Hello,

We sell test equipment to LED makers, and we need an automatic wafer prober with its own cassette loader. Our customers still feed wafers by hand, so their testers stand idle at night. Please design the machine for 120 a year.

It must take 100 mm wafers with a flat (SEMI M1, 0.525 mm thick) from four standard 25-slot cassettes (SEMI E1, pitch 4.76 mm). It should work through all 100 wafers unattended. Each die is touched on two pads and lit, and its electrical values, light output and spectrum are recorded. Some types also take current through the wafer's back. We want 10,000 dies an hour at a die pitch of up to 1 mm. The light must be collected over a full cone of at least 100 degrees, in the dark.

Our 19-inch tester (5U, 400 mm deep) and computer (4U, 430 mm deep) go inside, on IEC 60297 mountings.

Floor space is dear. Closed up, the machine may be 1,800 mm wide, 1,250 mm deep and 1,750 mm high at most, with everything that sticks out. It may weigh 700 kg. Two people must be able to roll it into place and then stand it level. It runs from a 230 V single-phase socket and may draw 2 kW.

It stands in a clean room at 20 to 26 °C. Warm air from the electronics must not pass over the wafers. Opening any guard must stop all powered motion, and a wafer held at that moment must stay held.

Parts should cost no more than EUR 40,000 a machine, without tester and computer. We have our own sheet-metal, machining, moulding and assembly departments. Foundries, extruders, toolmakers, platers and suppliers of technical ceramics, optics and motion parts are within reach.

Regards,
Product management

The designer's answer:

**What the brief asks of the machine**

- 10,000 dies an hour leaves 360 ms a die. I allow 100 ms for a 1 mm step. Lifting and lowering the wafer 0.5 mm at 20 mm/s takes at least 50 ms. That leaves at most 210 ms to settle and measure.
- A 1 mm step in 100 ms needs 4 x 0.001 / 0.1² = 0.4 m/s². Even 100 kg would need only 40 N, so stiffness matters more than power.
- Between two wafers in a cassette there is 4.76 - 0.525 = 4.2 mm for whatever picks them up.

**Fitting prober, loader and rack into 1,800 mm**

1. **The loader stands to the right of the prober.** Behind it, a 970 mm loader and a 636 mm stage base would need 1,606 mm of depth against 1,250.
2. **The cassettes sit two above two.** Four drawers in a row at 260 mm pitch, beside the 888 mm prober bay, come to 1,928 mm. That is too wide.
3. **Tester and computer go below stage level.** A 520 mm rack bay beside a 1,600 mm cabinet would make 2,120 mm. The two units need 398.5 mm of height, and the rack opening has 478.
4. **One robot rises to the cassettes.** The alternative is a lift under each cassette, which means four drives instead of one. The cost aim decides for the single 580 mm lift. The robot also traverses 510 mm to reach both columns of drawers, the aligner and the chuck.

**Keeping needles and wafer together**

5. **Stage and needles share one base.** The base stands on four rubber mounts. If the needle plate were fixed to the frame, every movement of the rubber would shift the needles on their pads. Four 30 mm steel pillars, 296 mm high, therefore carry the 12 mm plate from the base itself.
6. **The base is sand-cast grey iron.** Milled from solid, a 548 x 636 x 77.5 mm steel block would weigh 212 kg before cutting. The ribbed casting is estimated at about 90 kg, and 120 a year pays for a pattern. It needs draft, machining stock and stress relief before the rail seats are ground.
7. **X travels 280 mm and Y 220 mm.** The alignment camera stands 135 mm right of the needles and 45 mm behind them. Scanning a 100 mm wafer needs X up to 185 and Y up to 95. The robot hands over at about X 195, Y 101, inside the limits of 200 and 110.
8. **Ground 16 x 5 ball screws drive the stage.** A 0.64 N m servo gives about 0.9 x 2π x 0.64 / 0.005 = 720 N, far above the step's need. The loader gets cheaper rolled 16 x 10 screws, since it only has to reach taught positions.
9. **The chuck's own lift works the pins.** As the chuck goes down its 10 mm travel, the pins' carrier lands on the tip of the lifting screw and stays behind. The pins end 6 mm above the chuck. The 1.8 mm fork passes under the wafer, and no second actuator is needed.
10. **The chuck is gold-plated aluminium on a PEEK insulator**, because it is the back contact for some dies. Its outermost vacuum groove ends at radius 44.6 mm. The wafer's flat lies 47.3 mm from the centre, so the groove stays covered.

**Reaching into a 4.76 mm pitch**

11. **The fork is 1.8 mm alumina.** It leaves (4.76 - 0.525 - 1.8) / 2 = 1.2 mm above and below. Taken as a plain strip 220 mm long, alumina sags about 0.11 mm under its own weight. Aluminium would sag about 0.42 mm, a third of that gap.
12. **Drawers open 180 mm.** This brings the 108 mm cassette fully out, with 6 mm between it and the front face. The nest's pocket is 0.4 mm larger than the cassette and is keyed against a reversed one.

**Light, darkness and air**

13. **An integrating sphere of 101.6 mm looks down on the die.** Its 42 mm port starts 10 mm above the wafer. The needle clamps limit the clear cone: their upper edge stands 10 mm out and 6.7 mm above the die, so 2 x atan(10 / 6.7) = 112°.
14. **A black wall parts prober and loader.** It has a 130 x 24 mm slot for the fork and wafer.
15. **A sheet shroud and lid part the rack from the loader.** Two rear fans draw the warm air out. Loader air enters through a filter high on the right.

**Stopping safely**

16. **Hood switch, four drawer locks and stop button open a safety relay.** It drops two contactors in series. The lift has a spring brake. The vacuum pump is fed ahead of the contactors, so wafers stay held.

**How the pieces are made at 120 a year**

- Frame: sawn 40 x 40 x 3 tube on 80 x 40 base tube, drilled in jigs and welded.
- Skin: 1.5 mm steel, laser cut, folded and powder coated. It needs no press tools.
- Axis tables, gussets and the beds above or beside the cast base: milled 6061 plate. All four servo axes share one motor plate and one nut housing.
- Cassette nests: milled acetal. At 480 a year I avoid the cost of a mould.
- Sphere: turned aluminium shells with turned PTFE liners.
- Fork: pressed alumina, machined and fired, then lapped under the wafer.
- Bought: guides, screws, motors, drives, slides, optics, safety parts, pump, feet and castors.

**Order of assembly**

1. Weld and coat the frame; fit feet, castors and deck.
2. Build the stage on its base, from Y axis up to chuck, and set it on its mounts.
3. Fit electrics, pump, rack, computer and tester.
4. Add light walls, pillars, probe plate, manipulators, sphere and cameras.
5. Screw down the traverse; add lift, arm and aligner, then the drawers' walls and locks.
6. Lay cables and hoses.
7. Fit the lower front panel and slide in the drawers. Add the upper front panel with the console, then walls, shelf, monitor and side panels. Hang the hood; close roof and rear.

**Check against the brief**

- Size: met. 1,623 x 1,107 x 1,580 mm over handles, console, main switch and hinges, against 1,800 x 1,250 x 1,750 mm. That leaves the mains plug 143 mm beyond the switch.
- Mass, 700 kg: estimated at 550 kg, and it could come out near 600. To be weighed.
- Rolling and levelling: any two of the four 400 kg castors carry 800 kg, above the limit. Six feet then level the machine. Moving it with two people is to be tested.
- Four cassettes, 100 wafers: met. Unattended running is to be tested.
- 10,000 dies an hour: to be tested, above all how fast the stage settles on its rubber mounts.
- Measuring each die: tester, light detector and spectrometer are connected, and the chuck carries the current through the wafer's back. Recording all the values at full pace is to be tested.
- Room at 20 to 26 °C: to be tested. Over 6 K the steel pillars grow 0.000012 x 296 x 6 = 0.02 mm, but aluminium of that height 0.04 mm. The contact height must be found anew with the needles' edge sensors as the room warms.
- Light cone, 100°: met, with 112° apart from the needles' own thin shadow and the 8 mm port through which the needle camera looks.
- Darkness: to be tested with the hood and drawers shut.
- Rack units: met, 5U and 4U. The deeper one ends 28 + 430 = 458 mm behind the front, and the shroud's wall stands at 640 mm.
- Supply, 2 kW: to be measured. I expect 1,500 W at most, or 6.5 A at 230 V, behind a 10 A breaker. That relies on the four servo axes not all working at full power together.
- Air: to be tested. The shroud has a gate toward the loader, and its lid and the deck have open cable holes. The fans must keep the flow through all of them going toward the rack.
- Guards: to be tested. Hood and drawers stop the drives by the circuit, which is to be proved on the first machine. The screwed panels and the left side panels have no switch and need none, as fixed guards that only a tool takes off. With a plain slot in their quarter-turn locks, a coin would open the left side panels while the drives are live. The locks therefore have a triangular insert, sunk in the barrel, that only its own wrench turns. The wrench stays with the service staff, who press the stop button before they use it.
- Held wafers: to be tested. Pump and valves stay powered at a stop.
- Cost: not costed. The parts list must be priced against the EUR 40,000 before release. The single robot, rolled loader screws, shared axis parts, a skin without press tools and nests without a mould serve it.

**Trade-offs I accept**

- There is no fan filter unit, so wafer cleanliness depends on the room.
- No key bridges the guards. Needles are set with the drives and the tester's source dead, which is slower.
- The chuck's measuring lead shares the drag chains with motor cables. It is double screened, but noise at low currents must be tested.

design.py (build123d, millimetres) builds the pieces and their assembly, and ends with product, the parts list, where each made piece names the folder of its shop programs. Its other words: bodies: what moves as one, the first standing still; joins: how the copies of a body hold; joints: a tree, each at 0 in the pose drawn; stops: copies that meet at the end of a range; loops: pins that close a linkage; couples: gears, screws, belts and cables; followers: pushed along until they touch; springs: their two ends; cables: drawn only; order: each copy with the way it comes from, and how far; show: about six seconds of the product at work; yearly: how many are made in a year; spec: the ratings, loads, sizes and flows of such a product; drives: what moves each axis; tools: tool points with their payload; harnesses: wires and cables with their ends, holds and runs, cut to length. Part 1 of 10:

FILE: design.py
"""Automatic LED wafer prober with a four-cassette loader. x from the left side, y from the front face, z from the floor."""
import math

from build123d import *


# ---------------------------------------------------------------- sizes
# Cabinet
WIDTH, DEPTH, HEIGHT = 1600, 970, 1560
SKIN, STOUT = 1.5, 2  # sheet of panels, and of brackets and trays
# Cut edges of sheet and plate are broken with a brush before bending and coating; they are drawn square
SEAM = 1.5
FRONT_PAN, SIDE_PAN = 15, 17  # depth of the folded panels
SKIRT_Z, SHELF_Z = 80, 1096
SPLIT_X, SPLIT_Z = 887, 640  # seams between the front panels
SIDE_SPLIT_Z = 620
SIDE_LENGTH = DEPTH - FRONT_PAN - 1
SIDE_Y = DEPTH - SIDE_LENGTH / 2
SLOPE_Y, SLOPE_ANGLE = 185, 17  # foot and lean of the upper front
SLOPE_TAN = math.tan(math.radians(SLOPE_ANGLE))
RIDGE_Y = SLOPE_Y + (HEIGHT - SHELF_Z) * SLOPE_TAN
COVER_X, COVER_Z, COVER_W, COVER_H = 737, 961, 266, 182
STRIP_X, STRIP_Z, STRIP_W, STRIP_H, STRIP_DEPTH = 122, 367, 50, 372, 25
STRIP_FIRST_Z, STRIP_PITCH = 230, 75
PULL_W, PULL_H, PULL_RIM = 108, 42, 4
LOWER_LOCK, UPPER_LOCK, SIDE_PULL = (245, 521), (305, 941), (245, 425)  # each side of the middle, and height
WALL_PULL_YS, WALL_PULL_Z = (530, 820), 1245
VENT_OFFSET, VENT_Z, VENT_LENGTH, VENT_W, VENT_PITCH, VENT_COUNT = 178, 250, 204, 8, 22, 6
STOP_X, STOP_Z = 566, 736
GROMMET_X, SHELF_BUTTON_X, GROMMET_RISE, GROMMET_HOLE = 808, 740, 58, 25  # on the sloping front
BUTTON_HOLE = 22.3
AIR_INLET_Y, AIR_INLET_Z, AIR_INLET_PITCH, AIR_FILTER_SIZE = 656, 1400, 230, (480, 160, 12)  # the loader's air comes in high on the right
STIFFENER_L, STIFFENER_W, STIFFENER_H, STIFFENER_BRIM = 520, 36, 16, 16
PIN_WELD_HOLE, PIN_COLLAR_D = 5, 11  # the side panels' pins are plug-welded

# Hood
HOOD_X, HOOD_W = 296, 555
HOOD_HEM_Z, HOOD_TAB_Z, HOOD_TAB_W, HOOD_KNEE_Z, HOOD_ANGLE = 953, 912, 252, 1240, 20
HOOD_BROW_Y = (HEIGHT - HOOD_KNEE_Z) * math.tan(math.radians(HOOD_ANGLE))
HOOD_SWING, HOOD_CORNER_R = 80, 6
HOOD_LIP, MOUTH_LENGTH = 26, 444  # rim and length of the opening behind the hood
SEAL_T, SEAL_GAP, LIP_LAP, LIP_SEAT = 5, 3.4, 7, 20
HINGE_Y, HINGE_RISE, HINGE_OFFSET, HINGE_HOLE = 327, 6, 180, 28
HANDLE_Z, HANDLE_SPAN, HANDLE_RISE = 995, 154, 40
SIDE_HANDLE_Y, SIDE_HANDLE_Z, SIDE_HANDLE_SPAN = 150, 1183, 106
STRUT_FOOT, STRUT_HEAD, STRUT_OFFSET, LUG_T = (290, 1214), (302, 1461), 228, 6  # the gas springs lift the hood from 20 degrees on
CATCH_W, CATCH_BRACKET_T, CATCH_Z = 46, 3, 921

# Console
CONSOLE_X, CONSOLE_Z, CONSOLE_W, CONSOLE_D, CONSOLE_H = 12, 853, 510, 105, 228
CONSOLE_CHIN = (27, 43)
CONSOLE_PLATE_T, LEGEND_T, CONSOLE_BACK_T = 1, 0.5, 4
JOYSTICK_TILT = 17
CONTROL_Y, WHEEL_X, KEYPAD_X, BUTTONS_X, JOYSTICK_X = -50, 45, 186, 356, 453
BUTTON_PITCH, KEY_PITCH = 39, 19

# Rack, IEC 60297
RACK_X, RACK_Y, RACK_PANEL, RACK_HOLES, RACK_BODY, RACK_EAR = 616, 28, 482.6, 465, 430, 3
RACK_CLEAR, RACK_DEPTH, RACK_OPEN_W, RACK_OPEN_Z = 450, 430, 520, (102, 580)
COMPUTER_Z, COMPUTER_H, COMPUTER_HOLES = 206, 177, 101.6
TESTER_Z, TESTER_H, TESTER_HOLES, TESTER_DEPTH = 432, 221.5, 146.1, 400
TESTER_DISPLAY, TESTER_READOUT, TESTER_SWITCH = (122, 72, -61, 3), (35, 25, 130, 70), (14, 28, -161, -48)  # width, height and middle
TESTER_KEYS, TESTER_KEY_W, TESTER_BEZEL, TESTER_HANDLES = (101, 6), 14, 6, 424
COMPUTER_FACE, COMPUTER_HANDLES, COMPUTER_SEAM_X, COMPUTER_LOCK, RACK_HANDLE_RISE = 14, 436, -57, (73, 68), 46
COMPUTER_WINDOW, COMPUTER_LAMP_WINDOW = [(-27, -41), (107, -41), (48, 66), (-27, 66)], [(146, -41), (166, -41), (166, 66), (87, 66)]
CHEEK_LEG, RACK_RAIL_W, CLINCH_HOLE = 26, 60, 6.4
LACING_W, LACING_LEG, LACING_H, LACING_FIRST, LACING_PITCH, LACING_ROWS = 60, 20, 480, 70, 130, 4  # posts for the cables behind the rack

# Drawers
DRAWERS_X, DRAWERS_Z, DRAWER_W, DRAWER_H, DRAWER_GAP = 1211, 385, 258, 224, 2
DRAWER_PITCH, DRAWER_RISE = DRAWER_W + DRAWER_GAP, DRAWER_H + DRAWER_GAP
DRAWER_PULL_Z, LAMP_X, LAMP_Z, LAMP_PLATE_T = 64, 90, (12, 28), 1
DRAWER_TRAVEL, WALL_T, RUNNER_T, RUNNER_H, RUNNER_L, RUNNER_Z, TRAY_Z = 180, 10, 12.7, 35, 250, 27, 45
TRAY_W = DRAWER_PITCH - WALL_T - 2 * RUNNER_T
NEST_FLOOR, NEST_T, NEST_KEY, TRAY_END = 20, 24, (92, 44), 236
GUARD_LOCK, GUARD_LOCK_Y, GUARD_LOCK_RISE = (107, 40, 35), 155, 25  # length, height, thickness; its front face; its middle over the tray
TONGUE_W, TONGUE_T, TONGUE_L, TONGUE_OFFSET = 14, 2, 24, 25  # the key that a guard lock holds, and how far it lies from the wall
DRAWER_FLOOR_T, DRAWER_FLOOR_D, WALL_SHIM_T = 3, 240, 2
WALL_RECESS = 12  # the cables run down the front edge of the middle wall

# Wafer 100 and its 25-slot cassette, SEMI M1 and E1
WAFER_D, WAFER_T, WAFER_FLAT = 100, 0.525, 32.5
SLOT_COUNT, SLOT_PITCH, SLOT_FIRST, SLOT_W, SLOT_SPAN = 25, 4.76, 14.53, 1.7, 102.5
CASSETTE_W, CASSETTE_D, CASSETTE_H, H_BAR_W = 112, 108, 143, 6

# Frame
TUBE, TUBE_WALL, BASE_TUBE_W = 40, 3, 80
BASE_Z, BASE_INSET, FLOOR_T = 38, 3, 6
FLOOR_Z = BASE_Z + TUBE + FLOOR_T
POST_X, POST_Y, BEAM_Y = (40, 888, 1578), (38, 948), 365
FRAME_X, FRAME_Y = (POST_X[0] - TUBE / 2, POST_X[2] + TUBE / 2), (POST_Y[0] - TUBE / 2, POST_Y[1] + TUBE / 2)
SILL_Z, LOCK_RAIL_Z, DECK_Z, WAIST_Z, EAVES_Z = 366, 597, 625, 905, HEIGHT - SKIN  # tops of the rails
LIGHT_WALL_X, LIGHT_WALL_SEAM, LIGHT_STOP_T = 640, 1090, 20
SHROUD_X, SHROUD_Y, SHROUD_GATE, SHROUD_HOLE = (712, 874), 640, ((715, 925), 305), (708, 568)  # the wall round the rack, its gate for the traverse motor, its lid's cable hole
BED_PAD, ROBOT_TIE_X = (660, 30, 12), 1280  # the robot's seat, and the tube under its far end
FOOT_X, FOOT_Y = (43, 880, 1557), (43, 927)
CASTOR_X, CASTOR_Y, CASTOR_PLATE_T, CASTOR_TRAIL, CASTOR_AXLE = (150, 1180), (140, 800), 6, 18, 51  # round the centre of gravity; any two bear the machine
CASTOR_PLATE, CASTOR_HOLES, CASTOR_W = 82, 64, 48
FOOT_BOSS_COLLAR, FOOT_NUT_H = 2, 8  # screwed right in, the feet clear the floor by 5 and the machine rolls
FOOT_BOSS_HOLE, SLEEVE_D, SLEEVE_HOLE, TUBE_VENT_X = 25, 18, 18.2, -130
CABLE_HOLE, DECK_HOLES = 40, [(250, 85), (250, 900), (470, 745)]  # for the cables of console, stage and probe head

# Ball screw axes: x runs along the screw from its shoulder, z = 0 is the rails' seat
BED_T, BED_HEAD, BED_TAIL, CHANNEL_W, CHANNEL_DEPTH = 44, 93, 17, 64, 30
SCREW_Z, JOURNAL_L = -5, 44
RAIL_H, RAIL_PITCH, BLOCK_H, BLOCK_HOLES, BLOCK_SPAN = 15, 60, 28, 26, 106
RAIL_W, SEAT_W, LEDGE = 15, 16, 2.5  # a rail lies in its seat against the inner ledge
TABLE_T, MOTOR_PLATE_T, NUT_HOUSING_L, NUT_D, SERVO_PILOT = 14, 12, 40, 28, 50
MOTOR_X = -BED_HEAD - MOTOR_PLATE_T
SERVO_L, BRAKE_SERVO_L, SERVO_BOX = 80, 136, 54
SWITCH_L, SWITCH_W, SWITCH_H, SWITCH_HOLE, SWITCH_GAP, LIMIT_REACH = 18, 7, 6, 4, 1, 80  # inductive limit and home switches
DOG_REACH, DOG_L, DOG_STUD = 72, BLOCK_H - LEDGE - SWITCH_H - SWITCH_GAP, 6  # a dog under the table comes over its switch as the travel ends

# Drag chains 18 x 30 inside
CHAIN_ROOM, CHAIN_LINK, CHAIN_R, CHAIN_PITCH, CHAIN_HOLES = (18, 30), (22, 41), 48, 26, 21
CHAIN_H, CHAIN_WALL = 2 * CHAIN_R + CHAIN_LINK[0], (CHAIN_LINK[0] - CHAIN_ROOM[0]) / 2
CARRIER_L, CARRIER_HOLES, CARRIER_RISE, CARRIER_REACH, CARRIER_LIP, CARRIER_LEAD = 56, 36, 59, 26, 16, 24
CHAIN_END_T, CHAIN_CHEEK, CHAIN_PLAY = 5, 2, 0.1  # the bracket between the last link and its carrier
CHAIN_TRAY_W, CHAIN_TRAY_LEG, CHAIN_TRAY_HOLE, CHAIN_TRAY_LANE = 78, 26, 17, 65
CHAIN_TIE, SHORT_TAIL, LONG_TAIL = 30, 96, 152  # from an end of a chain to the tie that relieves its cables
TIE_HOLE, TIE_SPAN = 4.5, 12  # a cable tie passes two holes
TIE_MOUNT_W, TIE_MOUNT_H, RING_T, TOOTHED_T = 20, 4.5, 0.8, 0.6
LEAD_DUCT_AT, LEAD_DUCT_L, LEAD_DUCT_W = (545, 354), 300, 12  # keeps the front limit switch's lead down under the saddle

# Stage
PROBE_X, PROBE_Y = HOOD_X, 350
X_RANGE, Y_RANGE, Z_RANGE, THETA_PUSH = (-80, 200), (-110, 110), (-9.5, 0.5), 15
STAGE_X, STAGE_Y, STAGE_W, STAGE_D, STAGE_H = 357, 380, 548, 636, 75
STAGE_DECK, STAGE_WALL, STAGE_DRAFT, MOTOR_NOTCH_W, CAST_STOCK = 70, 16, 2, 124, 4
MOUNT_TAP_L, PILLAR_SEAT_L, MOTOR_NOTCH_R, STAGE_RIB_PITCH = 31, 24, 10, 140
STAGE_CORNER, MOUNT_H = (240, 292), 30
X_SHOULDER, Y_SHOULDER, X_GAUGE, Y_GAUGE = 220, 510, 170, 300
RAIL_PAD_W, RAIL_PAD_SPAN = 52, Y_GAUGE - 14
STAGE_TOP = DECK_Z + MOUNT_H + STAGE_H
MOTOR_NOTCH_Y = Y_SHOULDER + BED_HEAD - STAGE_Y
SADDLE_TOP = STAGE_TOP + BLOCK_H + BED_T
TABLE_TOP = SADDLE_TOP + BLOCK_H + TABLE_T
# Heights over the X table with the chuck right down
Z_JOURNAL, SLEEVE_FLOOR, BUSH_Z, Z_SHOULDER, Z_NUT_SEAT, COLUMN_TOP, PLATFORM_TOP = 19, 40, 44, 51, 79, 98, 108
Z_PILOT_L, Z_FLANGE_T, Z_LOCK_NUT_H, Z_NUT_FLANGE, Z_OVERRUN = 14, 9, 6.5, 5, 0.5  # FK8 and its lock nut; a second such nut is the upper stop
Z_STOP = Z_NUT_SEAT + Z_NUT_FLANGE + Z_RANGE[1] - Z_RANGE[0] + Z_OVERRUN
Z_SCREW_TIP = Z_STOP + Z_LOCK_NUT_H
RING_H, RING_INNER_PCD, RING_OUTER_PCD = 15, 45, 83  # crossed roller bearing 35 x 95 x 15
HUB_T, INSULATOR_T, CHUCK_T, CHUCK_D = 8, 17, 14, 160
PLATFORM_T = PLATFORM_TOP - COLUMN_TOP
HUB_TOP = PLATFORM_TOP + RING_H + HUB_T
CHUCK_TOP = HUB_TOP + INSULATOR_T + CHUCK_T
COLUMN_D, BUSH_D, BUSH_H, BALL_PRELOAD = 60, 72, 50, 0.004
Z_BELT_SPAN, STOOL_H, Z_GUIDE = 80, 26, (20, -84)
STOOL_HOLE, WASHER_T, BELT_TAKE_UP = 6, 0.8, 3
THETA_ARM, THETA_Y, THETA_MOTOR_X = 72, -105, -62
THETA_POSTS, POST_D, POST_STUD, THETA_SPRING_Z = ((0, -56), (49, -50)), 5, 6, 11  # on the hub's arm and on the platform
THETA_SPRING_D, THETA_SPRING_WIRE, THETA_SPRING_COILS, THETA_SPRING_FREE = 8, 0.9, 18, 29  # pulls with 16 N, 0.9 Nm; with 4 and 29 N at the travel's ends
PIN_CIRCLE, PIN_LIFT, PIN_SINK, SPIDER_T = 24, 6.5, 0.5, 4
SPRING_D, SPRING_WIRE, SPRING_COILS, SPRING_FREE, SPRING_SEAT = 10, 0.5, 4, 19, 1  # returns the lift pins with 0.8 N
SPRING_FITTED = INSULATOR_T - SPIDER_T + SPRING_SEAT
GROOVE_RADII, GROOVE_W, CHUCK_PORT_ANGLE, CHUCK_TAG_ANGLE = (20, 32, 44), 1.2, 135, 155
PORT_THREAD_L, AIR_BORE = 7, 3.2
CHUCK_BORE_L = CHUCK_D / 2 - GROOVE_RADII[0] + 2
O_RING_BORE, O_RING_CORD, O_RING_SEAT = 4, 1, 0.75
GUIDE_POST_D, GUIDE_POST_H, GUIDE_STUD_L, GUIDE_BUSH_SEAT, BOND_PLAY = 10, 72, 13, 19, 0.03
STEPPER_HOLES, STEPPER_L, STEPPER_AXIS, STEPPER_PILOT, STEPPER_PLATE_T = 31, 40, 22, 22, 8  # NEMA 17
PINION_TEETH, Z_TEETH, TURN_TEETH, TURN_TEETH_Z, TOOTH_GAP_D = 20, 40, 120, (1, 10), 1.15
Z_LEAD, THETA_LEAD, REACH_LEAD = 2, 2, 8

# Probe head: heights over the chuck at contact
CONTACT_Z = TABLE_TOP + CHUCK_TOP + Z_RANGE[1] - Z_RANGE[0]
PLATEN_Z, PLATEN_T, PLATEN_BORE, LEAD_HOLE = 10, 12, 210, (90, 310)
PLATEN_TOP = PLATEN_Z + PLATEN_T
PROBE_ANGLES, PROBE_RADIUS, PROBE_BASE_T, PROBE_TRAVEL = (210, 330), 150, 12, 5
MICRO_W, MICRO_H, MICRO_HOLES, MICRO_X, MICRO_Z = 40, 16, 32, 118, 62  # micrometer slides
NEEDLE_D, NEEDLE_L, NEEDLE_Z, NEEDLE_BEND, NEEDLE_TIP = 0.5, 25, 5, 75, 0.2
LEAF_Z, LEAF_T, LEAF_SET, CONTACT_T, SENSOR_TOP = 9, 0.2, 0.15, 0.5, 24
LEAF_TIP, LEAF_ROOT, FLEXURE_L, CONTACT_TOP = 40, 56, 4, SENSOR_TOP - 3
CLAMP_X, CLAMP_L, CLAMP_BORE, CLAMP_SIDES = 13, 6, 0.7, (-1.5, 3.5)
PILLAR_D, PILLAR_STUD_L, PILLAR_TAP_L = 30, 20, 18
SPHERE_R, LINER_R, SHELL_R, SPHERE_Z, PORT_D, PORT_Z = 50.8, 55, 58, 58, 42, 10.5
SPHERE_FLANGE_D, SPHERE_FLANGE_T, SPHERE_PLATE_T, SPHERE_LIFT = 140, 5, 8, 25
BAFFLE_D, BAFFLE_RIM_D, BAFFLE_RIM_T, BAFFLE_Z, BAFFLE_BORE, BAFFLE_FLOOR = 16, 20, 6, 34, 11, 3
STAND_Y, STAND_Z, STAND_HOLES, STAND_T, SPHERE_SLIDE_H = 125, 110, 50, 14, 20
VIEW_ANGLE, VIEW_PORT, VIEW_DISTANCE, VIEW_SEAT, VIEW_LENS_D, VIEW_LENS_L = 20, 8, 110, 14, 16, 110  # the needle camera looks through the sphere
SPOT_FACE_D = 8  # the hole for the lens's set screw starts square on it
CAMERA_X, CAMERA_Y, CAMERA_REACH, LENS_Z, LENS_L, LENS_D, LENS_SLIT = 135, 45, 50, 60, 110, 30, 2

# Loader
ROBOT_X, ROBOT_Y = DRAWERS_X, PROBE_Y + Y_RANGE[1]
TRAVERSE_RANGE, LIFT_RANGE, TURN_RANGE, REACH = (-375, 135), (-560, 20), (-110, 20), 230
STATION_REACH, HANDOVER_TRAVERSE, HANDOVER_REACH, HANDOVER_TURN = 215, -370, 225, -88.5  # every station lies inside the travels, so that it can be taught
TRAVERSE_SHOULDER, COLUMN_Y, MODULE_W, MODULE_GAUGE, LIFT_THREAD = 829, 706, 160, 110, 670
BED_Z = FLOOR_Z + BED_PAD[2]
CARRIAGE_TOP = BED_Z + BED_T + BLOCK_H + TABLE_T
DOWEL_D, DOWEL_L, DOWEL_DEPTH = 5, 18, 10
GUSSET_T, TURN_BELT_SPAN, TURN_PULLEY_H, ARM_T, ARM_COVER_T = 10, 126, 14, 8, 1
ARM_EDGE, ARM_LANE, TURN_BORE, CABLE_BUSH_L, TURN_PULLEY_FLOOR = -47, -34, 28, 6, 4
FORK_ROOT, FORK_HOME, FORK_Z, FORK_T, FORK_W, FORK_SLOT = -85, 125, 41, 1.8, 60, 34
REACH_MOTOR_X, REACH_SCREW_Y, TURN_FLAG_R, TURN_FLAG_ANGLE = -126, 30, 58, 20
FORK_PAD_X, FOIL_W, FOIL_T = FORK_HOME - FORK_ROOT - 34, 8, 0.2
CASSETTE_Y = ROBOT_Y - FORK_HOME - STATION_REACH
ALIGNER_ANGLE, ALIGNER_Z, ALIGNER_RISE, ALIGNER_T = 18, 982, 30, 4
STEPPER_SHAFT_L, VACUUM_CAP_L, SPINDLE_CUP, STEADY_BORE = 24, 10, (20, 0.5), 8.1

# Electrics
PLATE_X, PLATE_Y, PLATE_W, PLATE_H = 290, 490, 900, 495
DRIVE_ROW, DIN_ROW, DIN_X, DIN_L, DIN_H = 370, 130, -120, 518, 7.5
LOWER_DUCT, MIDDLE_DUCT, UPPER_DUCT, DUCT_L, DUCT_H, DUCT_WALL = 26, 245, 477.5, 760, 80, 2
DUCT_WIDTHS, DUCT_SLOT, DUCT_PITCH = {LOWER_DUCT: 40, MIDDLE_DUCT: 60, UPPER_DUCT: 25}, 10, 20
RISER_W, RISER_Y = 60, (6, 490)
RISER_X = (DUCT_L + RISER_W) / 2
DUCT_ROWS, RISERS = {"Lower duct": LOWER_DUCT, "Cable duct": MIDDLE_DUCT, "Upper duct": UPPER_DUCT}, {"Rear duct": -RISER_X, "Front duct": RISER_X}
MAINS_HOLE, LOADER_HOLE, PUMP_HOLE = (-RISER_X, 130), (-RISER_X, 65), (RISER_X, 65)
SERVO_BODY, STEPPER_BODY, TERMINAL_GROUPS, TERMINAL_W, TERMINAL_H = 142, 96, 9, 5.2, 60
VALVE_X, VALVE_ROW, VALVE_PITCH, MANIFOLD_ROW, MANIFOLD_INLET, PORT_HEIGHT, FITTING_L = 200, 150, 40, 72, 72, 9, 15
BOARD_X, BOARD_W, BOARD_H, BOARD_T, BOARD_R, STANDOFF_H = 260, 220, 150, 1.6, 3, 10
CARD_SOCKET, CARD_SOCKET_HOLES = (-52, 6), 63.5  # D-sub 37, IEC 60807
FAN_X, FAN_Z, FAN_HOLES, FAN_T, GUARD_WIRE = 140, (280, 440), 105, 25, 1.6
INLET_X, INLET_Z, MAIN_SWITCH_Z, MAIN_SWITCH_DEPTH = 460, 214, 530, 56
PUMP_FEET, PUMP_FOOT_H, PUMP_FOOT_STUD = (90, 120), 15, 6

# Screws: head diameter and height, socket, pitch, clearance hole. Set screws and those of stage, probe head and loader go in with threadlocker.
CAP_HEAD = {2: (3.8, 2), 3: (5.5, 3), 4: (7, 4), 5: (8.5, 5), 6: (10, 6), 8: (13, 8), 10: (16, 10)}
BUTTON_HEAD = {3: (5.7, 1.65), 4: (7.6, 2.2), 5: (9.5, 2.75), 6: (10.5, 3.3)}
SOCKET = {2: 1.5, 3: 2.5, 4: 3, 5: 4, 6: 5, 8: 6, 10: 8}
PITCH = {2: 0.4, 3: 0.5, 4: 0.7, 5: 0.8, 6: 1, 8: 1.25, 10: 1.5, 12: 1.75, 16: 2}
CLEARANCE = {2: 2.4, 3: 3.4, 4: 4.5, 5: 5.5, 6: 6.6, 8: 9, 10: 11}
COARSE_CLEARANCE = {4: 4.8, 5: 5.8}  # ISO 273 coarse, for the long row of screws on the ridge

RIGHT, LEFT, BACK, FRONT, UP, DOWN = (1, 0, 0), (-1, 0, 0), (0, 1, 0), (0, -1, 0), (0, 0, 1), (0, 0, -1)
CUT = Mode.SUBTRACT


# ---------------------------------------------------------------- places and patterns
def facing(origin, z, x=None):
    """A place at origin with its z and x along the ways given."""
    return Location(Plane(origin=origin, z_dir=z, x_dir=x))


def spot(place, *point):
    """A point of a place, in the machine's coordinates."""
    return [round(v, 4) for v in (place * Pos(*(point or (0, 0, 0)))).position]


def way(place, direction=UP):
    """A direction of a place, in the machine's coordinates."""
    return [round(v, 6) for v in (place * Pos(*direction)).position - place.position]


def about(size, middle=0):
    return middle - size / 2, middle + size / 2


def row(count, pitch, middle=0):
    return [middle + (k - (count - 1) / 2) * pitch for k in range(count)]


def grid(xs, ys, zs):
    xs, ys, zs = (v if isinstance(v, (list, tuple)) else [v] for v in (xs, ys, zs))
    return [(x, y, z) for x in xs for y in ys for z in zs]


def circle(diameter, count, z, start=0):
    angles = [math.radians(start + 360 * k / count) for k in range(count)]
    return [(diameter / 2 * math.cos(a), diameter / 2 * math.sin(a), z) for a in angles]


def both_sides(points):
    """The mirror image of a half outline, then that half."""
    return [(-x, y) for x, y in points[::-1]] + points


FIXINGS = []


class Fixing:
    """Like screws at points of a face that looks toward out. They pass grip before their thread bites; sink is the counterbore."""

    def __init__(self, kind, d, length, grip, points, out=UP, on=Location(), sink=0, body="frame"):
        self.size, self.d, self.grip, self.sink, self.body = (kind, d, length), d, grip, sink, body
        self.reach = sink + length
        self.out = way(on, out)
        self.faces = [on * facing(p, out) for p in points]
        first = sum(len(f.faces) for f in FIXINGS if f.size == self.size) + 1
        self.names = [f"{kind} screw M{d}x{length}-{first + k}" for k in range(len(points))]
        FIXINGS.append(self)


def placed(piece, places):
    return [place * piece for place in places]


def screws(*size):
    """Every screw of one size, in its place."""
    screw = make_screw(*size)
    return [face * Pos(0, 0, -f.sink) * screw for f in FIXINGS if f.size == size for face in f.faces]


# ---------------------------------------------------------------- features, used inside BuildPart
def block(xs, ys, zs, mode=Mode.ADD, r=0, along=Axis.Z):
    """A block between three pairs of planes; r rounds the edges along one axis."""
    (x0, x1), (y0, y1), (z0, z1) = sorted(xs), sorted(ys), sorted(zs)
    box = Solid.make_box(x1 - x0, y1 - y0, z1 - z0, Plane((x0, y0, z0)))
    add(box.fillet(r, box.edges().filter_by(along)) if r else box, mode=mode)


def rod(d, start, end, mode=Mode.ADD):
    """A cylinder from point to point."""
    run = Vector(end) - Vector(start)
    add(Solid.make_cylinder(d / 2, run.length, Plane(origin=start, z_dir=run)), mode=mode)


def disc(d, z0, z1, mode=Mode.ADD, at=((0, 0),)):
    """Upright cylinders between two heights."""
    add([Solid.make_cylinder(d / 2, abs(z1 - z0), Plane((p[0], p[1], min(z0, z1)))) for p in at], mode=mode)


def outline(points, r=0, inner=None):
    """A closed sketch through points, its corners rounded by r; inner is the cutter's radius in the hollow ones."""
    corners = [Vector(p) for p in points]
    turns = [(b - a).cross(c - b).Z for a, b, c in zip(corners[-1:] + corners, corners, corners[1:] + corners)]
    sense = sum(a.cross(b).Z for a, b in zip(corners, corners[1:] + corners))
    with BuildSketch() as sketch:
        Polygon(*points, align=None)
        for corner, turn in zip(corners, turns):
            if radius := inner if inner and turn * sense < 0 else r:
                fillet(sketch.vertices().sort_by_distance(corner)[0], radius)
    return sketch.sketch


def prism(sketch, start, end, plane=Plane.XY, mode=Mode.ADD):
    """A sketch on a plane, extruded between two distances from it."""
    extrude(plane.offset(start) * sketch, amount=end - start, dir=plane.z_dir, mode=mode)


def turned(points, mode=Mode.ADD, inner=None):
    """A section of (radius, z), revolved about z; inner is the radius in its hollow corners."""
    revolve(Plane.XZ * outline(points, inner=inner), Axis.Z, mode=mode)


def hexagon(flats):
    return outline([p[:2] for p in circle(flats / math.cos(math.pi / 6), 6, 0)])


def bent(points, t):
    """The section of a bent sheet: one face runs through points, the metal lies to its right, the inside radius is t."""
    face = [Vector(p) for p in points]
    runs = [(b - a).normalized() for a, b in zip(face, face[1:])]
    sides = [Vector(v.Y, -v.X) for v in runs]
    back = [p + (m + n) * (t / (1 + m.dot(n))) for p, m, n in zip(face, sides[:1] + sides, sides + sides[-1:])]
    with BuildSketch() as sketch:
        Polygon(*[(p.X, p.Y) for p in face + back[::-1]], align=None)
        for k in range(1, len(face) - 1):
            outer, inner = (face[k], back[k]) if runs[k].dot(sides[k - 1]) > 0 else (back[k], face[k])
            fillet(sketch.vertices().sort_by_distance(inner)[0], t)
            fillet(sketch.vertices().sort_by_distance(outer)[0], 2 * t)
    return sketch.sketch


def flange(a, b, leg, t=SKIN, relief=0.5, lip=0):
    """Folds the edge a to b of a sheet that lies under z = 0, on the edge's left, square toward -z. Its ends are relieved; a lip turns outward again."""
    run = Vector(b) - Vector(a)
    along = run.normalized()
    plane = Plane(origin=Vector(b), x_dir=(along.Y, -along.X, 0), z_dir=-along)
    bend = 2 * t
    section = [(-2 * bend, 0), (0, 0), (0, -leg)] + ([(lip, -leg)] if lip else [])
    prism(outline([(-bend, -t), (0, -t), (0, 0), (-bend, 0)]), 0, run.length, plane, CUT)
    prism(bent(section, t), bend + relief, run.length - bend - relief, plane)


def pan(xs, ys, leg, t=SKIN):
    """A rectangular sheet under z = 0 with all four edges folded."""
    corners = [(xs[0], ys[0]), (xs[1], ys[0]), (xs[1], ys[1]), (xs[0], ys[1])]
    block(xs, ys, (-t, 0))
    for a, b in zip(corners, corners[1:] + corners[:1]):
        flange(a, b, leg, t)


def seen_from(places, fixings):
    """Each screw's face in the coordinates of a piece that stands at places."""
    places = places if isinstance(places, list) else [places]
    return [(f, place.inverse() * face) for place in places for f in fixings for face in f.faces]


def bores(holes):
    """Cuts holes given as (face, diameter, from depth, to depth); holes that coincide are cut once."""
    once = {(*(round(v, 2) for v in spot(face, 0, 0, -(a + b) / 2)), d): (face, d, a, b) for face, d, a, b in holes}
    add([face * Solid.make_cylinder(d / 2, b - a, Plane((0, 0, -b))) for face, d, a, b in once.values()], mode=CUT)


def drill(places, *fixings, clearance=CLEARANCE):
    """Clearance holes and counterbores for these screws."""
    faces = seen_from(places, fixings)
    bores([(face, clearance[f.d], 0, f.grip) for f, face in faces])
    if any(f.sink for f in fixings):
        bores([(face, CAP_HEAD[f.d][0] + 1, 0, f.sink) for f, face in faces if f.sink])


def tap(places, *fixings):
    """Tapped holes for these screws, two pitches deeper than their tips."""
    bores([(face, f.d, f.grip, f.reach + (2 * PITCH[f.d] if f.grip > 0 else f.d / 4)) for f, face in seen_from(places, fixings)])


def tap_through(places, thickness, *fixings):
    """Tapped holes for these screws, right through a wall."""
    bores([(face, f.d, f.grip, f.grip + thickness) for f, face in seen_from(places, fixings)])


def dowel_holes(place, dowels):
    """Holes for the gussets' spring pins, in the piece that stands at place; they end in the drill's point."""
    depth = GUSSET_T + DOWEL_DEPTH
    bores([(place.inverse() * dowel, DOWEL_D, 0, depth) for dowel in dowels])
    add([place.inverse() * dowel * Solid.make_cone(DOWEL_D / 2, 0, 0.3 * DOWEL_D, Plane((0, 0, -depth), z_dir=DOWN)) for dowel in dowels], mode=CUT)


def tie_holes(place, copy, thickness):
    """The holes for the cable ties on a copy that stands at place."""
    bores([(place.inverse() * face * Pos(0, y), TIE_HOLE, 0, thickness) for on, face in TIES if on == copy for y in about(TIE_SPAN)])


def sockets(place, copy):
    """The mouths of the sockets and terminals of a bought unit that stands at place."""
    for on, mouth, (width, height, depth) in MOUTHS:
        if on == copy:
            with Locations(place.inverse() * mouth):
                if height:
                    block(about(width), about(height), (-depth, 0), CUT, 1)
                    block(about(width - 4), about(1), (-depth, -1))
                else:
                    disc(width, -depth, 0, CUT)
                    disc(width / 2, -depth, 0)


def stud(d, length):
    """The section of a threaded stud under z = 0, with its chamfer and a DIN 76 relief."""
    root, relief = d / 2 - 0.8 * PITCH[d], 2 * PITCH[d]
    return [(0, -length), (root, -length), (d / 2, d / 2 - root - length), (d / 2, -relief), (root, -relief), (root, 0)]


def openings(place, others, width, height, r=2):
    """Cut-outs in the sheet at place for the fittings that stand at others."""
    with Locations(*[place.inverse() * other for other in others]):
        block(about(width), about(height), (-4, 1), CUT, r)


def barbs(width, height, t=SKIN):
    """Two catches of a snap-in fitting, behind a panel t thick."""
    for side in (-1, 1):
        prism(outline([(side * height / 2, -t), (side * (height / 2 + 0.6), -t), (side * height / 2, -t - 4)]), *about(width), Plane.YZ)


def make_screw(kind, d, length):
    """ISO 4762 cap, ISO 7380 button and ISO 4026 set screws."""
    with BuildPart() as screw:
        shank = [(0, -length), (0.38 * d, -length), (d / 2, 0.12 * d - length), (d / 2, 0)]
        if kind == "Cap":
            head, top = CAP_HEAD[d]
            turned([*shank, (head / 2, 0), (head / 2, 0.9 * top), (0.45 * head, top), (0, top)])
            prism(hexagon(SOCKET[d]), 0.45 * top, top, mode=CUT)
        elif kind == "Button":
            head, top = BUTTON_HEAD[d]
            with BuildSketch(Plane.XZ):
                with BuildLine():
                    Polyline((0.4 * d, top), (0, top), *shank, (head / 2, 0), (head / 2, 0.15 * top))
                    RadiusArc((0.4 * d, top), (head / 2, 0.15 * top), 0.55 * head)
                make_face()
            revolve()
            prism(hexagon(0.62 * d), 0.35 * top, top, mode=CUT)
        else:
            turned([*shank, (0, 0)])
            prism(hexagon(d / 2), -d / 2, 0, mode=CUT)
    return screw.part


# ---------------------------------------------------------------- where the modules stand, and their screws
# Frame: a tube's x runs along it from its middle
HALF = TUBE / 2
PROBER_SPAN, LOADER_SPAN = POST_X[1] - POST_X[0] - TUBE, POST_X[2] - POST_X[1] - TUBE
SIDE_SPAN, ROOF_SPAN = POST_Y[1] - POST_Y[0] - TUBE, POST_Y[1] - BEAM_Y - TUBE
BASE_LENGTH, BASE_SPAN = WIDTH - 2 * (BASE_INSET + TUBE_WALL), FOOT_Y[1] - FOOT_Y[0] - BASE_TUBE_W


def upright(x, y, z0, z1):
    return facing((x, y, (z0 + z1) / 2), FRONT, UP)


def across(bay, y, top):
    return Pos((POST_X[bay] + POST_X[bay + 1]) / 2, y, top - HALF)


def fore_aft(x, top, y=sum(POST_Y) / 2):
    return facing((x, y, top - HALF), UP, BACK)


BASE_BEAMS = [Pos(WIDTH / 2, y, BASE_Z + HALF) for y in FOOT_Y]
BASE_TIES = [fore_aft(x, BASE_Z + TUBE, DEPTH / 2) for x in (*FOOT_X, ROBOT_TIE_X)]
BASE_CAPS = [beam * facing((side * BASE_LENGTH / 2, 0, 0), (side, 0, 0), BACK) for beam in BASE_BEAMS for side in (-1, 1)]
FEET = [Pos(*p) for p in grid(FOOT_X, FOOT_Y, 0)]
FLOOR = Pos(0, 0, FLOOR_Z)
CASTORS = [Pos(*p) for p in grid(CASTOR_X, CASTOR_Y, FLOOR_Z - FLOOR_T)]
FRONT_POSTS = [upright(x, POST_Y[0], FLOOR_Z, WAIST_Z) for x in POST_X]
REAR_POSTS = [upright(x, POST_Y[1], FLOOR_Z, EAVES_Z) for x in POST_X]
UPPER_POSTS = [upright(x, BEAM_Y, WAIST_Z, EAVES_Z - TUBE) for x in POST_X[::2]]
PROBER_RAILS = [across(0, y, z) for y in POST_Y for z in (DECK_Z, WAIST_Z)] + [across(0, POST_Y[1], EAVES_Z)]
DRAWER_SILL, DRAWER_RAIL = (across(1, POST_Y[0], z) for z in (SILL_Z, WAIST_Z))
LOADER_RAILS = [across(1, POST_Y[1], z) for z in (WAIST_Z, EAVES_Z)]
SIDE_RAILS = [fore_aft(POST_X[0], LOCK_RAIL_Z), fore_aft(POST_X[0], WAIST_Z), fore_aft(POST_X[2], WAIST_Z), fore_aft(LIGHT_WALL_X + HALF, DECK_Z)]
BEARERS = [fore_aft(x, DECK_Z) for x in about(2 * STAGE_CORNER[0], STAGE_X)]
ROOF_BEAM = Pos(sum(FRAME_X) / 2, BEAM_Y, EAVES_Z - HALF)
ROOF_RAILS = [fore_aft(x, EAVES_Z, (BEAM_Y + POST_Y[1]) / 2) for x in (POST_X[0], LIGHT_WALL_X + HALF, POST_X[2])]
CASTOR_SCREWS = [Fixing("Cap", 6, 12, CASTOR_PLATE_T, grid(about(CASTOR_HOLES), about(CASTOR_HOLES), -CASTOR_PLATE_T), DOWN, castor) for castor in CASTORS]

# Panels: the sheet lies under z = 0, y is up
FRONT_FACE = facing((0, 0, 0), FRONT, RIGHT)
LEFT_FACE = facing((0, SIDE_Y, 0), LEFT, FRONT)
RIGHT_FACE = facing((FRAME_X[1] + SKIN, 0, 0), RIGHT, BACK)
REAR_FACE = facing((0, FRAME_Y[1], 0), FRONT, RIGHT)
LIGHT_WALL = facing((LIGHT_WALL_X, 0, 0), RIGHT, BACK)
SHELF = Pos(0, 0, SHELF_Z)
SLOPE = Pos(HOOD_X, SLOPE_Y, SHELF_Z) * Rot(90 - SLOPE_ANGLE, 0, 0)
GROMMET, SHELF_BUTTON = (SLOPE * Pos(x - HOOD_X, GROMMET_RISE) for x in (GROMMET_X, SHELF_BUTTON_X))
ROOF = Pos(0, 0, HEIGHT)
COVER = FRONT_FACE * Pos(COVER_X, COVER_Z, SKIN)
WELL = FRONT_FACE * Pos(STRIP_X, STRIP_Z, -STRIP_DEPTH - SKIN) * Rot(0, 180, 0)
STRIP_PLACES = [FRONT_FACE * Pos(STRIP_X, STRIP_FIRST_Z + k * STRIP_PITCH, -STRIP_DEPTH) for k in range(5)]
STOP = FRONT_FACE * Pos(STOP_X, STOP_Z)
CLEAT_SPOTS = [(0, 1, 200), (0, 1, 500), (1, 1, 200), (1, 1, 780), (2, -1, 200), (2, -1, 780),
               (0, 1, 700), (0, 1, 820), (1, -1, 700), (1, -1, 820)]  # post, side, height
CLEATS = [facing((POST_X[post] + side * HALF, SKIN, z), (side, 0, 0), BACK) for post, side, z in CLEAT_SPOTS]
CLEATS += [facing((SKIN, y + side * HALF, z), (0, side, 0), RIGHT) for y, side in ((BEAM_Y, 1), (POST_Y[1], -1)) for z in (1160, 1440)]  # of the left wall
CLEATS += [facing((500, SKIN, WAIST_Z - TUBE), DOWN, BACK)]  # over the right end of the console
LOCKS = [LEFT_FACE * Pos(side * y, z) * Rot(0, 0, turn) for (y, z), turn in ((LOWER_LOCK, 0), (UPPER_LOCK, 180)) for side in (-1, 1)]
PANEL_PINS = [Pos(11.5, y, z) for z in (SKIRT_Z, SIDE_SPLIT_Z + STOUT) for y in about(600, SIDE_Y)]
SIDE_PULLS = [LEFT_FACE * Pos(side * SIDE_PULL[0], SIDE_PULL[1]) for side in (-1, 1)]
WALL_PULLS = [LEFT_FACE * Pos(SIDE_Y - y, WALL_PULL_Z) for y in WALL_PULL_YS]
RIGHT_PULLS = [RIGHT_FACE * Pos(SIDE_Y + side * SIDE_PULL[0], 760) for side in (-1, 1)]
REAR_PULLS = [facing((x, FRAME_Y[1] + SKIN, 760), BACK, LEFT) for x in (200, 740, 1040, 1440)]
FANS = [REAR_FACE * Pos(FAN_X, z) for z in FAN_Z]
INLET = facing((INLET_X, FRAME_Y[1] + SKIN, INLET_Z), BACK, LEFT)
MAIN_SWITCH = facing((INLET_X, FRAME_Y[1] + SKIN, MAIN_SWITCH_Z), BACK, LEFT)
AIR_FILTER = RIGHT_FACE * facing((AIR_INLET_Y, AIR_INLET_Z, -SKIN), DOWN, RIGHT)
CONSOLE_GROMMET = FRONT_FACE * Pos(CONSOLE_X + CONSOLE_W / 2, CONSOLE_Z - CONSOLE_H / 2)
DECK = Pos(0, 0, DECK_Z + SKIN)
STIFFENERS = [facing((sum(bay) / 2, FRAME_Y[1], z), FRONT, RIGHT) for bay, z in (((POST_X[0], LIGHT_WALL_X), 1220), (POST_X[1:], 1220), (POST_X[1:], 480))]
STIFFENERS += [facing((FRAME_X[1], (front + POST_Y[1]) / 2, z), LEFT, BACK) for front, z in ((BEAM_Y, 1220), (POST_Y[0], 480))]
STIFFENERS += [facing((x, (BEAM_Y + POST_Y[1]) / 2, EAVES_Z), DOWN, BACK) for x in (350, 970, 1270)]
REAR_ROWS, UPPER_ROWS = (130, 560, 1030, 1490), (1130, 1470)
CLEAT_SCREWS = [Fixing("Button", 5, 10, STOUT, [(POST_Y[0] - SKIN, 0, STOUT)], UP, cleat) for cleat in CLEATS]
COVER_SCREWS = Fixing("Button", 3, 6, SKIN, grid(about(170), about(162), 0), UP, COVER)
SHELF_SCREWS = Fixing("Button", 3, 6, SKIN, grid((610, 850, 930, 1240, 1570), 9.5, SHELF_Z))
RIDGE_SCREWS = Fixing("Button", 4, 8, SKIN, grid((HOOD_X, 700, 1130, 1560), BEAM_Y - 10, HEIGHT))
ROOF_SCREWS = Fixing("Button", 4, 8, SKIN, grid((110, 818, 983, 1483), (BEAM_Y + 10, POST_Y[1]), HEIGHT))
RIGHT_SCREWS = Fixing("Button", 4, 8, SKIN, grid(POST_Y, (150, 460, 850), 0) + grid((BEAM_Y, POST_Y[1]), UPPER_ROWS, 0), UP, RIGHT_FACE)
REAR_SCREWS = [Fixing("Button", 4, 8, SKIN, grid((POST_X[bay] + 10, POST_X[bay + 1] - 10), FRAME_Y[1] + SKIN, REAR_ROWS), BACK) for bay in (0, 1)]
LIGHT_WALL_SCREWS = [Fixing("Button", 4, 8, SKIN, grid(LIGHT_WALL_X + HALF, (150, 850), DECK_Z + SKIN)),
                     Fixing("Button", 3, 6, SKIN, grid(LIGHT_WALL_X + 10, (250, 550, 850), LIGHT_WALL_SEAM + SKIN)),
                     Fixing("Button", 4, 8, SKIN, grid((450, 850), EAVES_Z - HALF, -SKIN), DOWN, LIGHT_WALL)]
FAN_SCREWS = [Fixing("Button", 4, 10, SKIN, grid(about(FAN_HOLES), about(FAN_HOLES), -SKIN), DOWN, fan) for fan in FANS]
FAN_GUARD_SCREWS = [Fixing("Button", 4, 8, GUARD_WIRE, [(x, x, FAN_T + GUARD_WIRE) for x in about(FAN_HOLES)], UP, fan) for fan in FANS]
DECK_SCREWS = Fixing("Button", 4, 8, SKIN, grid(about(2 * STAGE_CORNER[0], STAGE_X), (180, 860), 0), UP, DECK)
INLET_SCREWS = Fixing("Button", 3, 8, 3, grid(about(42), 0, 3), UP, INLET)

# Hood: x from its middle
HOOD = Pos(HOOD_X, 0, 0)
CHEEKS = [HOOD * facing((x, 0, 0), RIGHT, BACK) for x in (SKIN - HOOD_W / 2, HOOD_W / 2)]
HINGES = [HOOD * Pos(side * HINGE_OFFSET, HINGE_Y, HEIGHT + HINGE_RISE) for side in (-1, 1)]
HANDLE = HOOD * facing((0, 0, HANDLE_Z), FRONT, RIGHT)
SIDE_HANDLE = HOOD * facing((-HOOD_W / 2, SIDE_HANDLE_Y, SIDE_HANDLE_Z), LEFT, UP)
STRUT_RUN = Vector(0, *STRUT_HEAD) - Vector(0, *STRUT_FOOT)
STRUTS = [HOOD * facing((side * (STRUT_OFFSET - 5.25), *STRUT_FOOT), STRUT_RUN, RIGHT) for side in (-1, 1)]
HANGERS, HOOD_LUGS = ([HOOD * facing((side * (STRUT_OFFSET + LUG_T / 2), *end), RIGHT, BACK) for side in (-1, 1)] for end in (STRUT_FOOT, STRUT_HEAD))
STRUT_PINS = [HOOD * facing((side * STRUT_OFFSET, *end), (-side, 0, 0)) for end in (STRUT_FOOT, STRUT_HEAD) for side in (-1, 1)]
HINGE_PAD = HOOD * Pos(0, HINGE_Y - HINGE_HOLE, EAVES_Z)
CATCH = HOOD * Pos(0, SKIN, CATCH_Z)
HOOD_SWITCH = HOOD * Pos(-100, POST_Y[0], WAIST_Z)
HOOD_MAGNET = HOOD_SWITCH * facing((0, SKIN - POST_Y[0], 26), BACK, RIGHT)
HINGE_XS = [side * HINGE_OFFSET + x for side in (-1, 1) for x in about(40)]
HINGE_SCREWS = Fixing("Button", 5, 10, 3 + SKIN, grid(HINGE_XS, HINGE_Y + HINGE_HOLE, HEIGHT + 3), UP, HOOD)
HOOD_SCREWS = Fixing("Button", 5, 10, 3 + SKIN, grid(HINGE_XS, HINGE_Y - HINGE_HOLE, HEIGHT + 3), UP, HOOD, body="hood")
HANDLE_SCREWS = Fixing("Button", 4, 10, SKIN, grid(about(HANDLE_SPAN), 0, -SKIN), DOWN, HANDLE, body="hood")
SIDE_HANDLE_SCREWS = Fixing("Button", 4, 10, SKIN, grid(about(SIDE_HANDLE_SPAN), 0, -SKIN), DOWN, SIDE_HANDLE, body="hood")
CATCH_SCREWS = Fixing("Button", 3, 6, 2, grid(about(36), 10, 2), UP, CATCH)
HOOD_SWITCH_SCREWS = Fixing("Button", 4, 8, 4, grid(about(22), 0, 4), UP, HOOD_SWITCH)

# Console: from the left rear corner of its top
CONSOLE = Pos(CONSOLE_X, 0, CONSOLE_Z)
CONSOLE_ENDS = [CONSOLE * facing((x, 0, 0), RIGHT, BACK) for x in (SKIN, CONSOLE_W)]
WHEEL, KEYPAD, LEGEND, JOYSTICK = (CONSOLE * Pos(x, CONTROL_Y, CONSOLE_PLATE_T) for x in (WHEEL_X, KEYPAD_X, BUTTONS_X, JOYSTICK_X))
KEYS = grid(row(2, KEY_PITCH, -58), 21, 0) + grid(row(4, KEY_PITCH, -39) + row(3, KEY_PITCH, 43), -12, 0)
BUTTONS = [LEGEND * Pos(x, 4, LEGEND_T) for x in row(3, BUTTON_PITCH)] + [STRIP_PLACES[k] for k in (2, 0, 1)] + [SHELF_BUTTON]
BUTTON_BLOCKS = [button * Pos(0, 0, -SKIN - (CONSOLE_PLATE_T + LEGEND_T) * (k < 3)) for k, button in enumerate(BUTTONS)]
CONSOLE_SCREWS = Fixing("Button", 4, 8, SKIN, grid(about(340, CONSOLE_W / 2), SKIN, (-30, -170)), BACK, CONSOLE)
WHEEL_SCREWS, JOYSTICK_SCREWS = (Fixing("Button", 3, 6, SKIN + CONSOLE_PLATE_T, circle(pitch, 3, -SKIN - CONSOLE_PLATE_T), DOWN, unit)
                                 for unit, pitch in ((WHEEL, 49), (JOYSTICK, 39)))

# Monitor and keyboard
MONITOR = Pos(848, 165, 1362) * Rot(98, 0, 0)
MONITOR_DEPTH, BRACKET_T = 36, 4
MONITOR_ARM = Pos(975, 100, SHELF_Z)
ARM_ELBOW, ARM_WRIST = (175, 0, 78), (-105, 25, 98)
KEYBOARD_FOOT, KEYBOARD_ANGLE = Pos(1370, 38, SHELF_Z), 24
KEYBOARD = KEYBOARD_FOOT * Pos(0, 0, STOUT) * Rot(KEYBOARD_ANGLE, 0, 0) * Pos(0, 90, 0)
ARM_FOOT_SCREWS = Fixing("Cap", 6, 16, SKIN + BRACKET_T, circle(36, 4, -SKIN - BRACKET_T, 45), DOWN, MONITOR_ARM)
WRIST_SCREWS = Fixing("Cap", 6, 16, BRACKET_T, grid(about(30, ARM_WRIST[0]), ARM_WRIST[1], ARM_WRIST[2] + BRACKET_T), UP, MONITOR_ARM)
VESA_SCREWS = Fixing("Button", 4, 10, BRACKET_T, grid(about(100), about(100), -MONITOR_DEPTH - BRACKET_T), DOWN, MONITOR)  # VESA 100
REST_SCREWS = Fixing("Button", 3, 6, STOUT, grid(about(240), -12, STOUT), UP, KEYBOARD_FOOT)
KEYBOARD_SCREWS = Fixing("Button", 4, 8, STOUT, grid(about(240), (0, 60), -STOUT), DOWN, KEYBOARD)

# Rack: a unit's z looks to the front from the face of the uprights
RACK = Pos(RACK_X, RACK_Y, FLOOR_Z)
RACK_CHEEKS = [RACK * facing((side * (RACK_CLEAR / 2 + CHEEK_LEG), 0, 0), (side, 0, 0), (0, side, 0)) for side in (-1, 1)]
COMPUTER, TESTER = (facing((RACK_X, RACK_Y, z), FRONT, RIGHT) for z in (COMPUTER_Z, TESTER_Z))
RACK_RAILS = [facing((RACK_X + side * (RACK_CLEAR / 2 + CHEEK_LEG - STOUT), 240, z), UP, (-side, 0, 0))
              for side in (-1, 1) for z in (COMPUTER_Z - COMPUTER_H / 2, TESTER_Z - TESTER_H / 2)]
CHEEK_SCREWS = Fixing("Button", 5, 8, STOUT, grid(about(RACK_CLEAR + 22), (80, 380), STOUT), UP, RACK)
LACING_POSTS = [facing((x, y, FLOOR_Z), RIGHT, BACK) for x, y in ((412, 535), (616, 560), (684, 580))]  # for data, mains and the desk's cables
COMPUTER_SCREWS = Fixing("Button", 5, 10, RACK_EAR, grid(about(RACK_HOLES), about(COMPUTER_HOLES), RACK_EAR), UP, COMPUTER)

TESTER_SCREWS = Fixing("Button", 5, 10, RACK_EAR, grid(about(RACK_HOLES), about(TESTER_HOLES), RACK_EAR), UP, TESTER)
RACK_NUTS = sorted((face * facing((0, 0, -RACK_EAR - STOUT), DOWN) for face in COMPUTER_SCREWS.faces + TESTER_SCREWS.faces), key=spot)


class Drawer:
    """One cassette drawer, from the middle of its front's lower edge."""

    def __init__(self, body, x, z):
        self.body, self.place, self.side = body, Pos(x, 0, z), 1 if x > DRAWERS_X else -1
        self.front = self.place * FRONT_FACE
        self.pull = self.front * Pos(0, DRAWER_PULL_Z)
        self.lamps = [self.front * Pos(LAMP_X, height) for height in LAMP_Z]
        self.tray = self.place * Pos(0, 0, TRAY_Z)
        self.nest = self.tray * Pos(0, CASSETTE_Y, 0)
        self.cassette = self.nest * Pos(0, 0, NEST_FLOOR)
        self.wafer = self.cassette * Pos(0, 0, SLOT_FIRST - SLOT_W / 2 + (SLOT_COUNT - 1) * SLOT_PITCH * (z > DRAWERS_Z))
        self.runners = [self.place * facing((side * (TRAY_W / 2 + RUNNER_T), FRAME_Y[0] + RUNNER_L / 2, RUNNER_Z), (-side, 0, 0), BACK) for side in (-1, 1)]
        self.wall_screws = [Fixing("Button", 4, 6, 1.2, grid((-96, 40), 0, 1.2), UP, runner) for runner in self.runners]
        self.tray_screws = [Fixing("Button", 4, 6, 1.2, grid(about(160), 0, RUNNER_T - 1.2), DOWN, runner, body=body) for runner in self.runners]
        self.nest_screws = Fixing("Cap", 4, 20, NEST_T, [(-67, -45, NEST_T), (67, 25, NEST_T)], UP, self.nest, 7, body)
        self.lock = facing((DRAWERS_X + self.side * WALL_T / 2, GUARD_LOCK_Y, z + TRAY_Z + GUARD_LOCK_RISE), (self.side, 0, 0), BACK)
        self.key = facing(spot(self.lock, 0, 0, TONGUE_OFFSET), UP, BACK)
        self.lock_screws = Fixing("Cap", 4, 40, GUARD_LOCK[2], [(40, -11, GUARD_LOCK[2]), (96, 11, GUARD_LOCK[2])], UP, self.lock, 4.4)


DRAWERS = [Drawer(f"drawer {2 * level + side + 1}", x, DRAWERS_Z + (1 - level) * DRAWER_RISE)
           for level in (0, 1) for side, x in enumerate(about(DRAWER_PITCH, DRAWERS_X))]
DRAWER = DRAWERS[0]
PULLS = [drawer.pull for drawer in DRAWERS] + SIDE_PULLS + WALL_PULLS + RIGHT_PULLS + REAR_PULLS
WALL_XS, WALL_Z = row(3, DRAWER_PITCH, DRAWERS_X), (SILL_Z + DRAWER_FLOOR_T, WAIST_Z - TUBE - WALL_SHIM_T)
DRAWER_WALLS = [Pos(x, FRAME_Y[0], WALL_Z[0]) for x in WALL_XS]
DRAWER_FLOOR, WALL_SHIMS = Pos(DRAWERS_X, FRAME_Y[0], SILL_Z), [Pos(x, POST_Y[0] + 3, WALL_Z[1]) for x in WALL_XS]
DRAWER_WALL_SCREWS = [Fixing("Cap", 5, 16, TUBE + packing, grid(WALL_XS, POST_Y[0] + 3, z), out, sink=TUBE - TUBE_WALL)
                      for z, out, packing in ((SILL_Z - TUBE, DOWN, DRAWER_FLOOR_T), (WAIST_Z, UP, WALL_SHIM_T))]
DRAWER_FLOOR_SCREWS = Fixing("Cap", 5, 12, DRAWER_FLOOR_T, grid(WALL_XS, FRAME_Y[0] + DRAWER_FLOOR_D - 12, SILL_Z), DOWN)
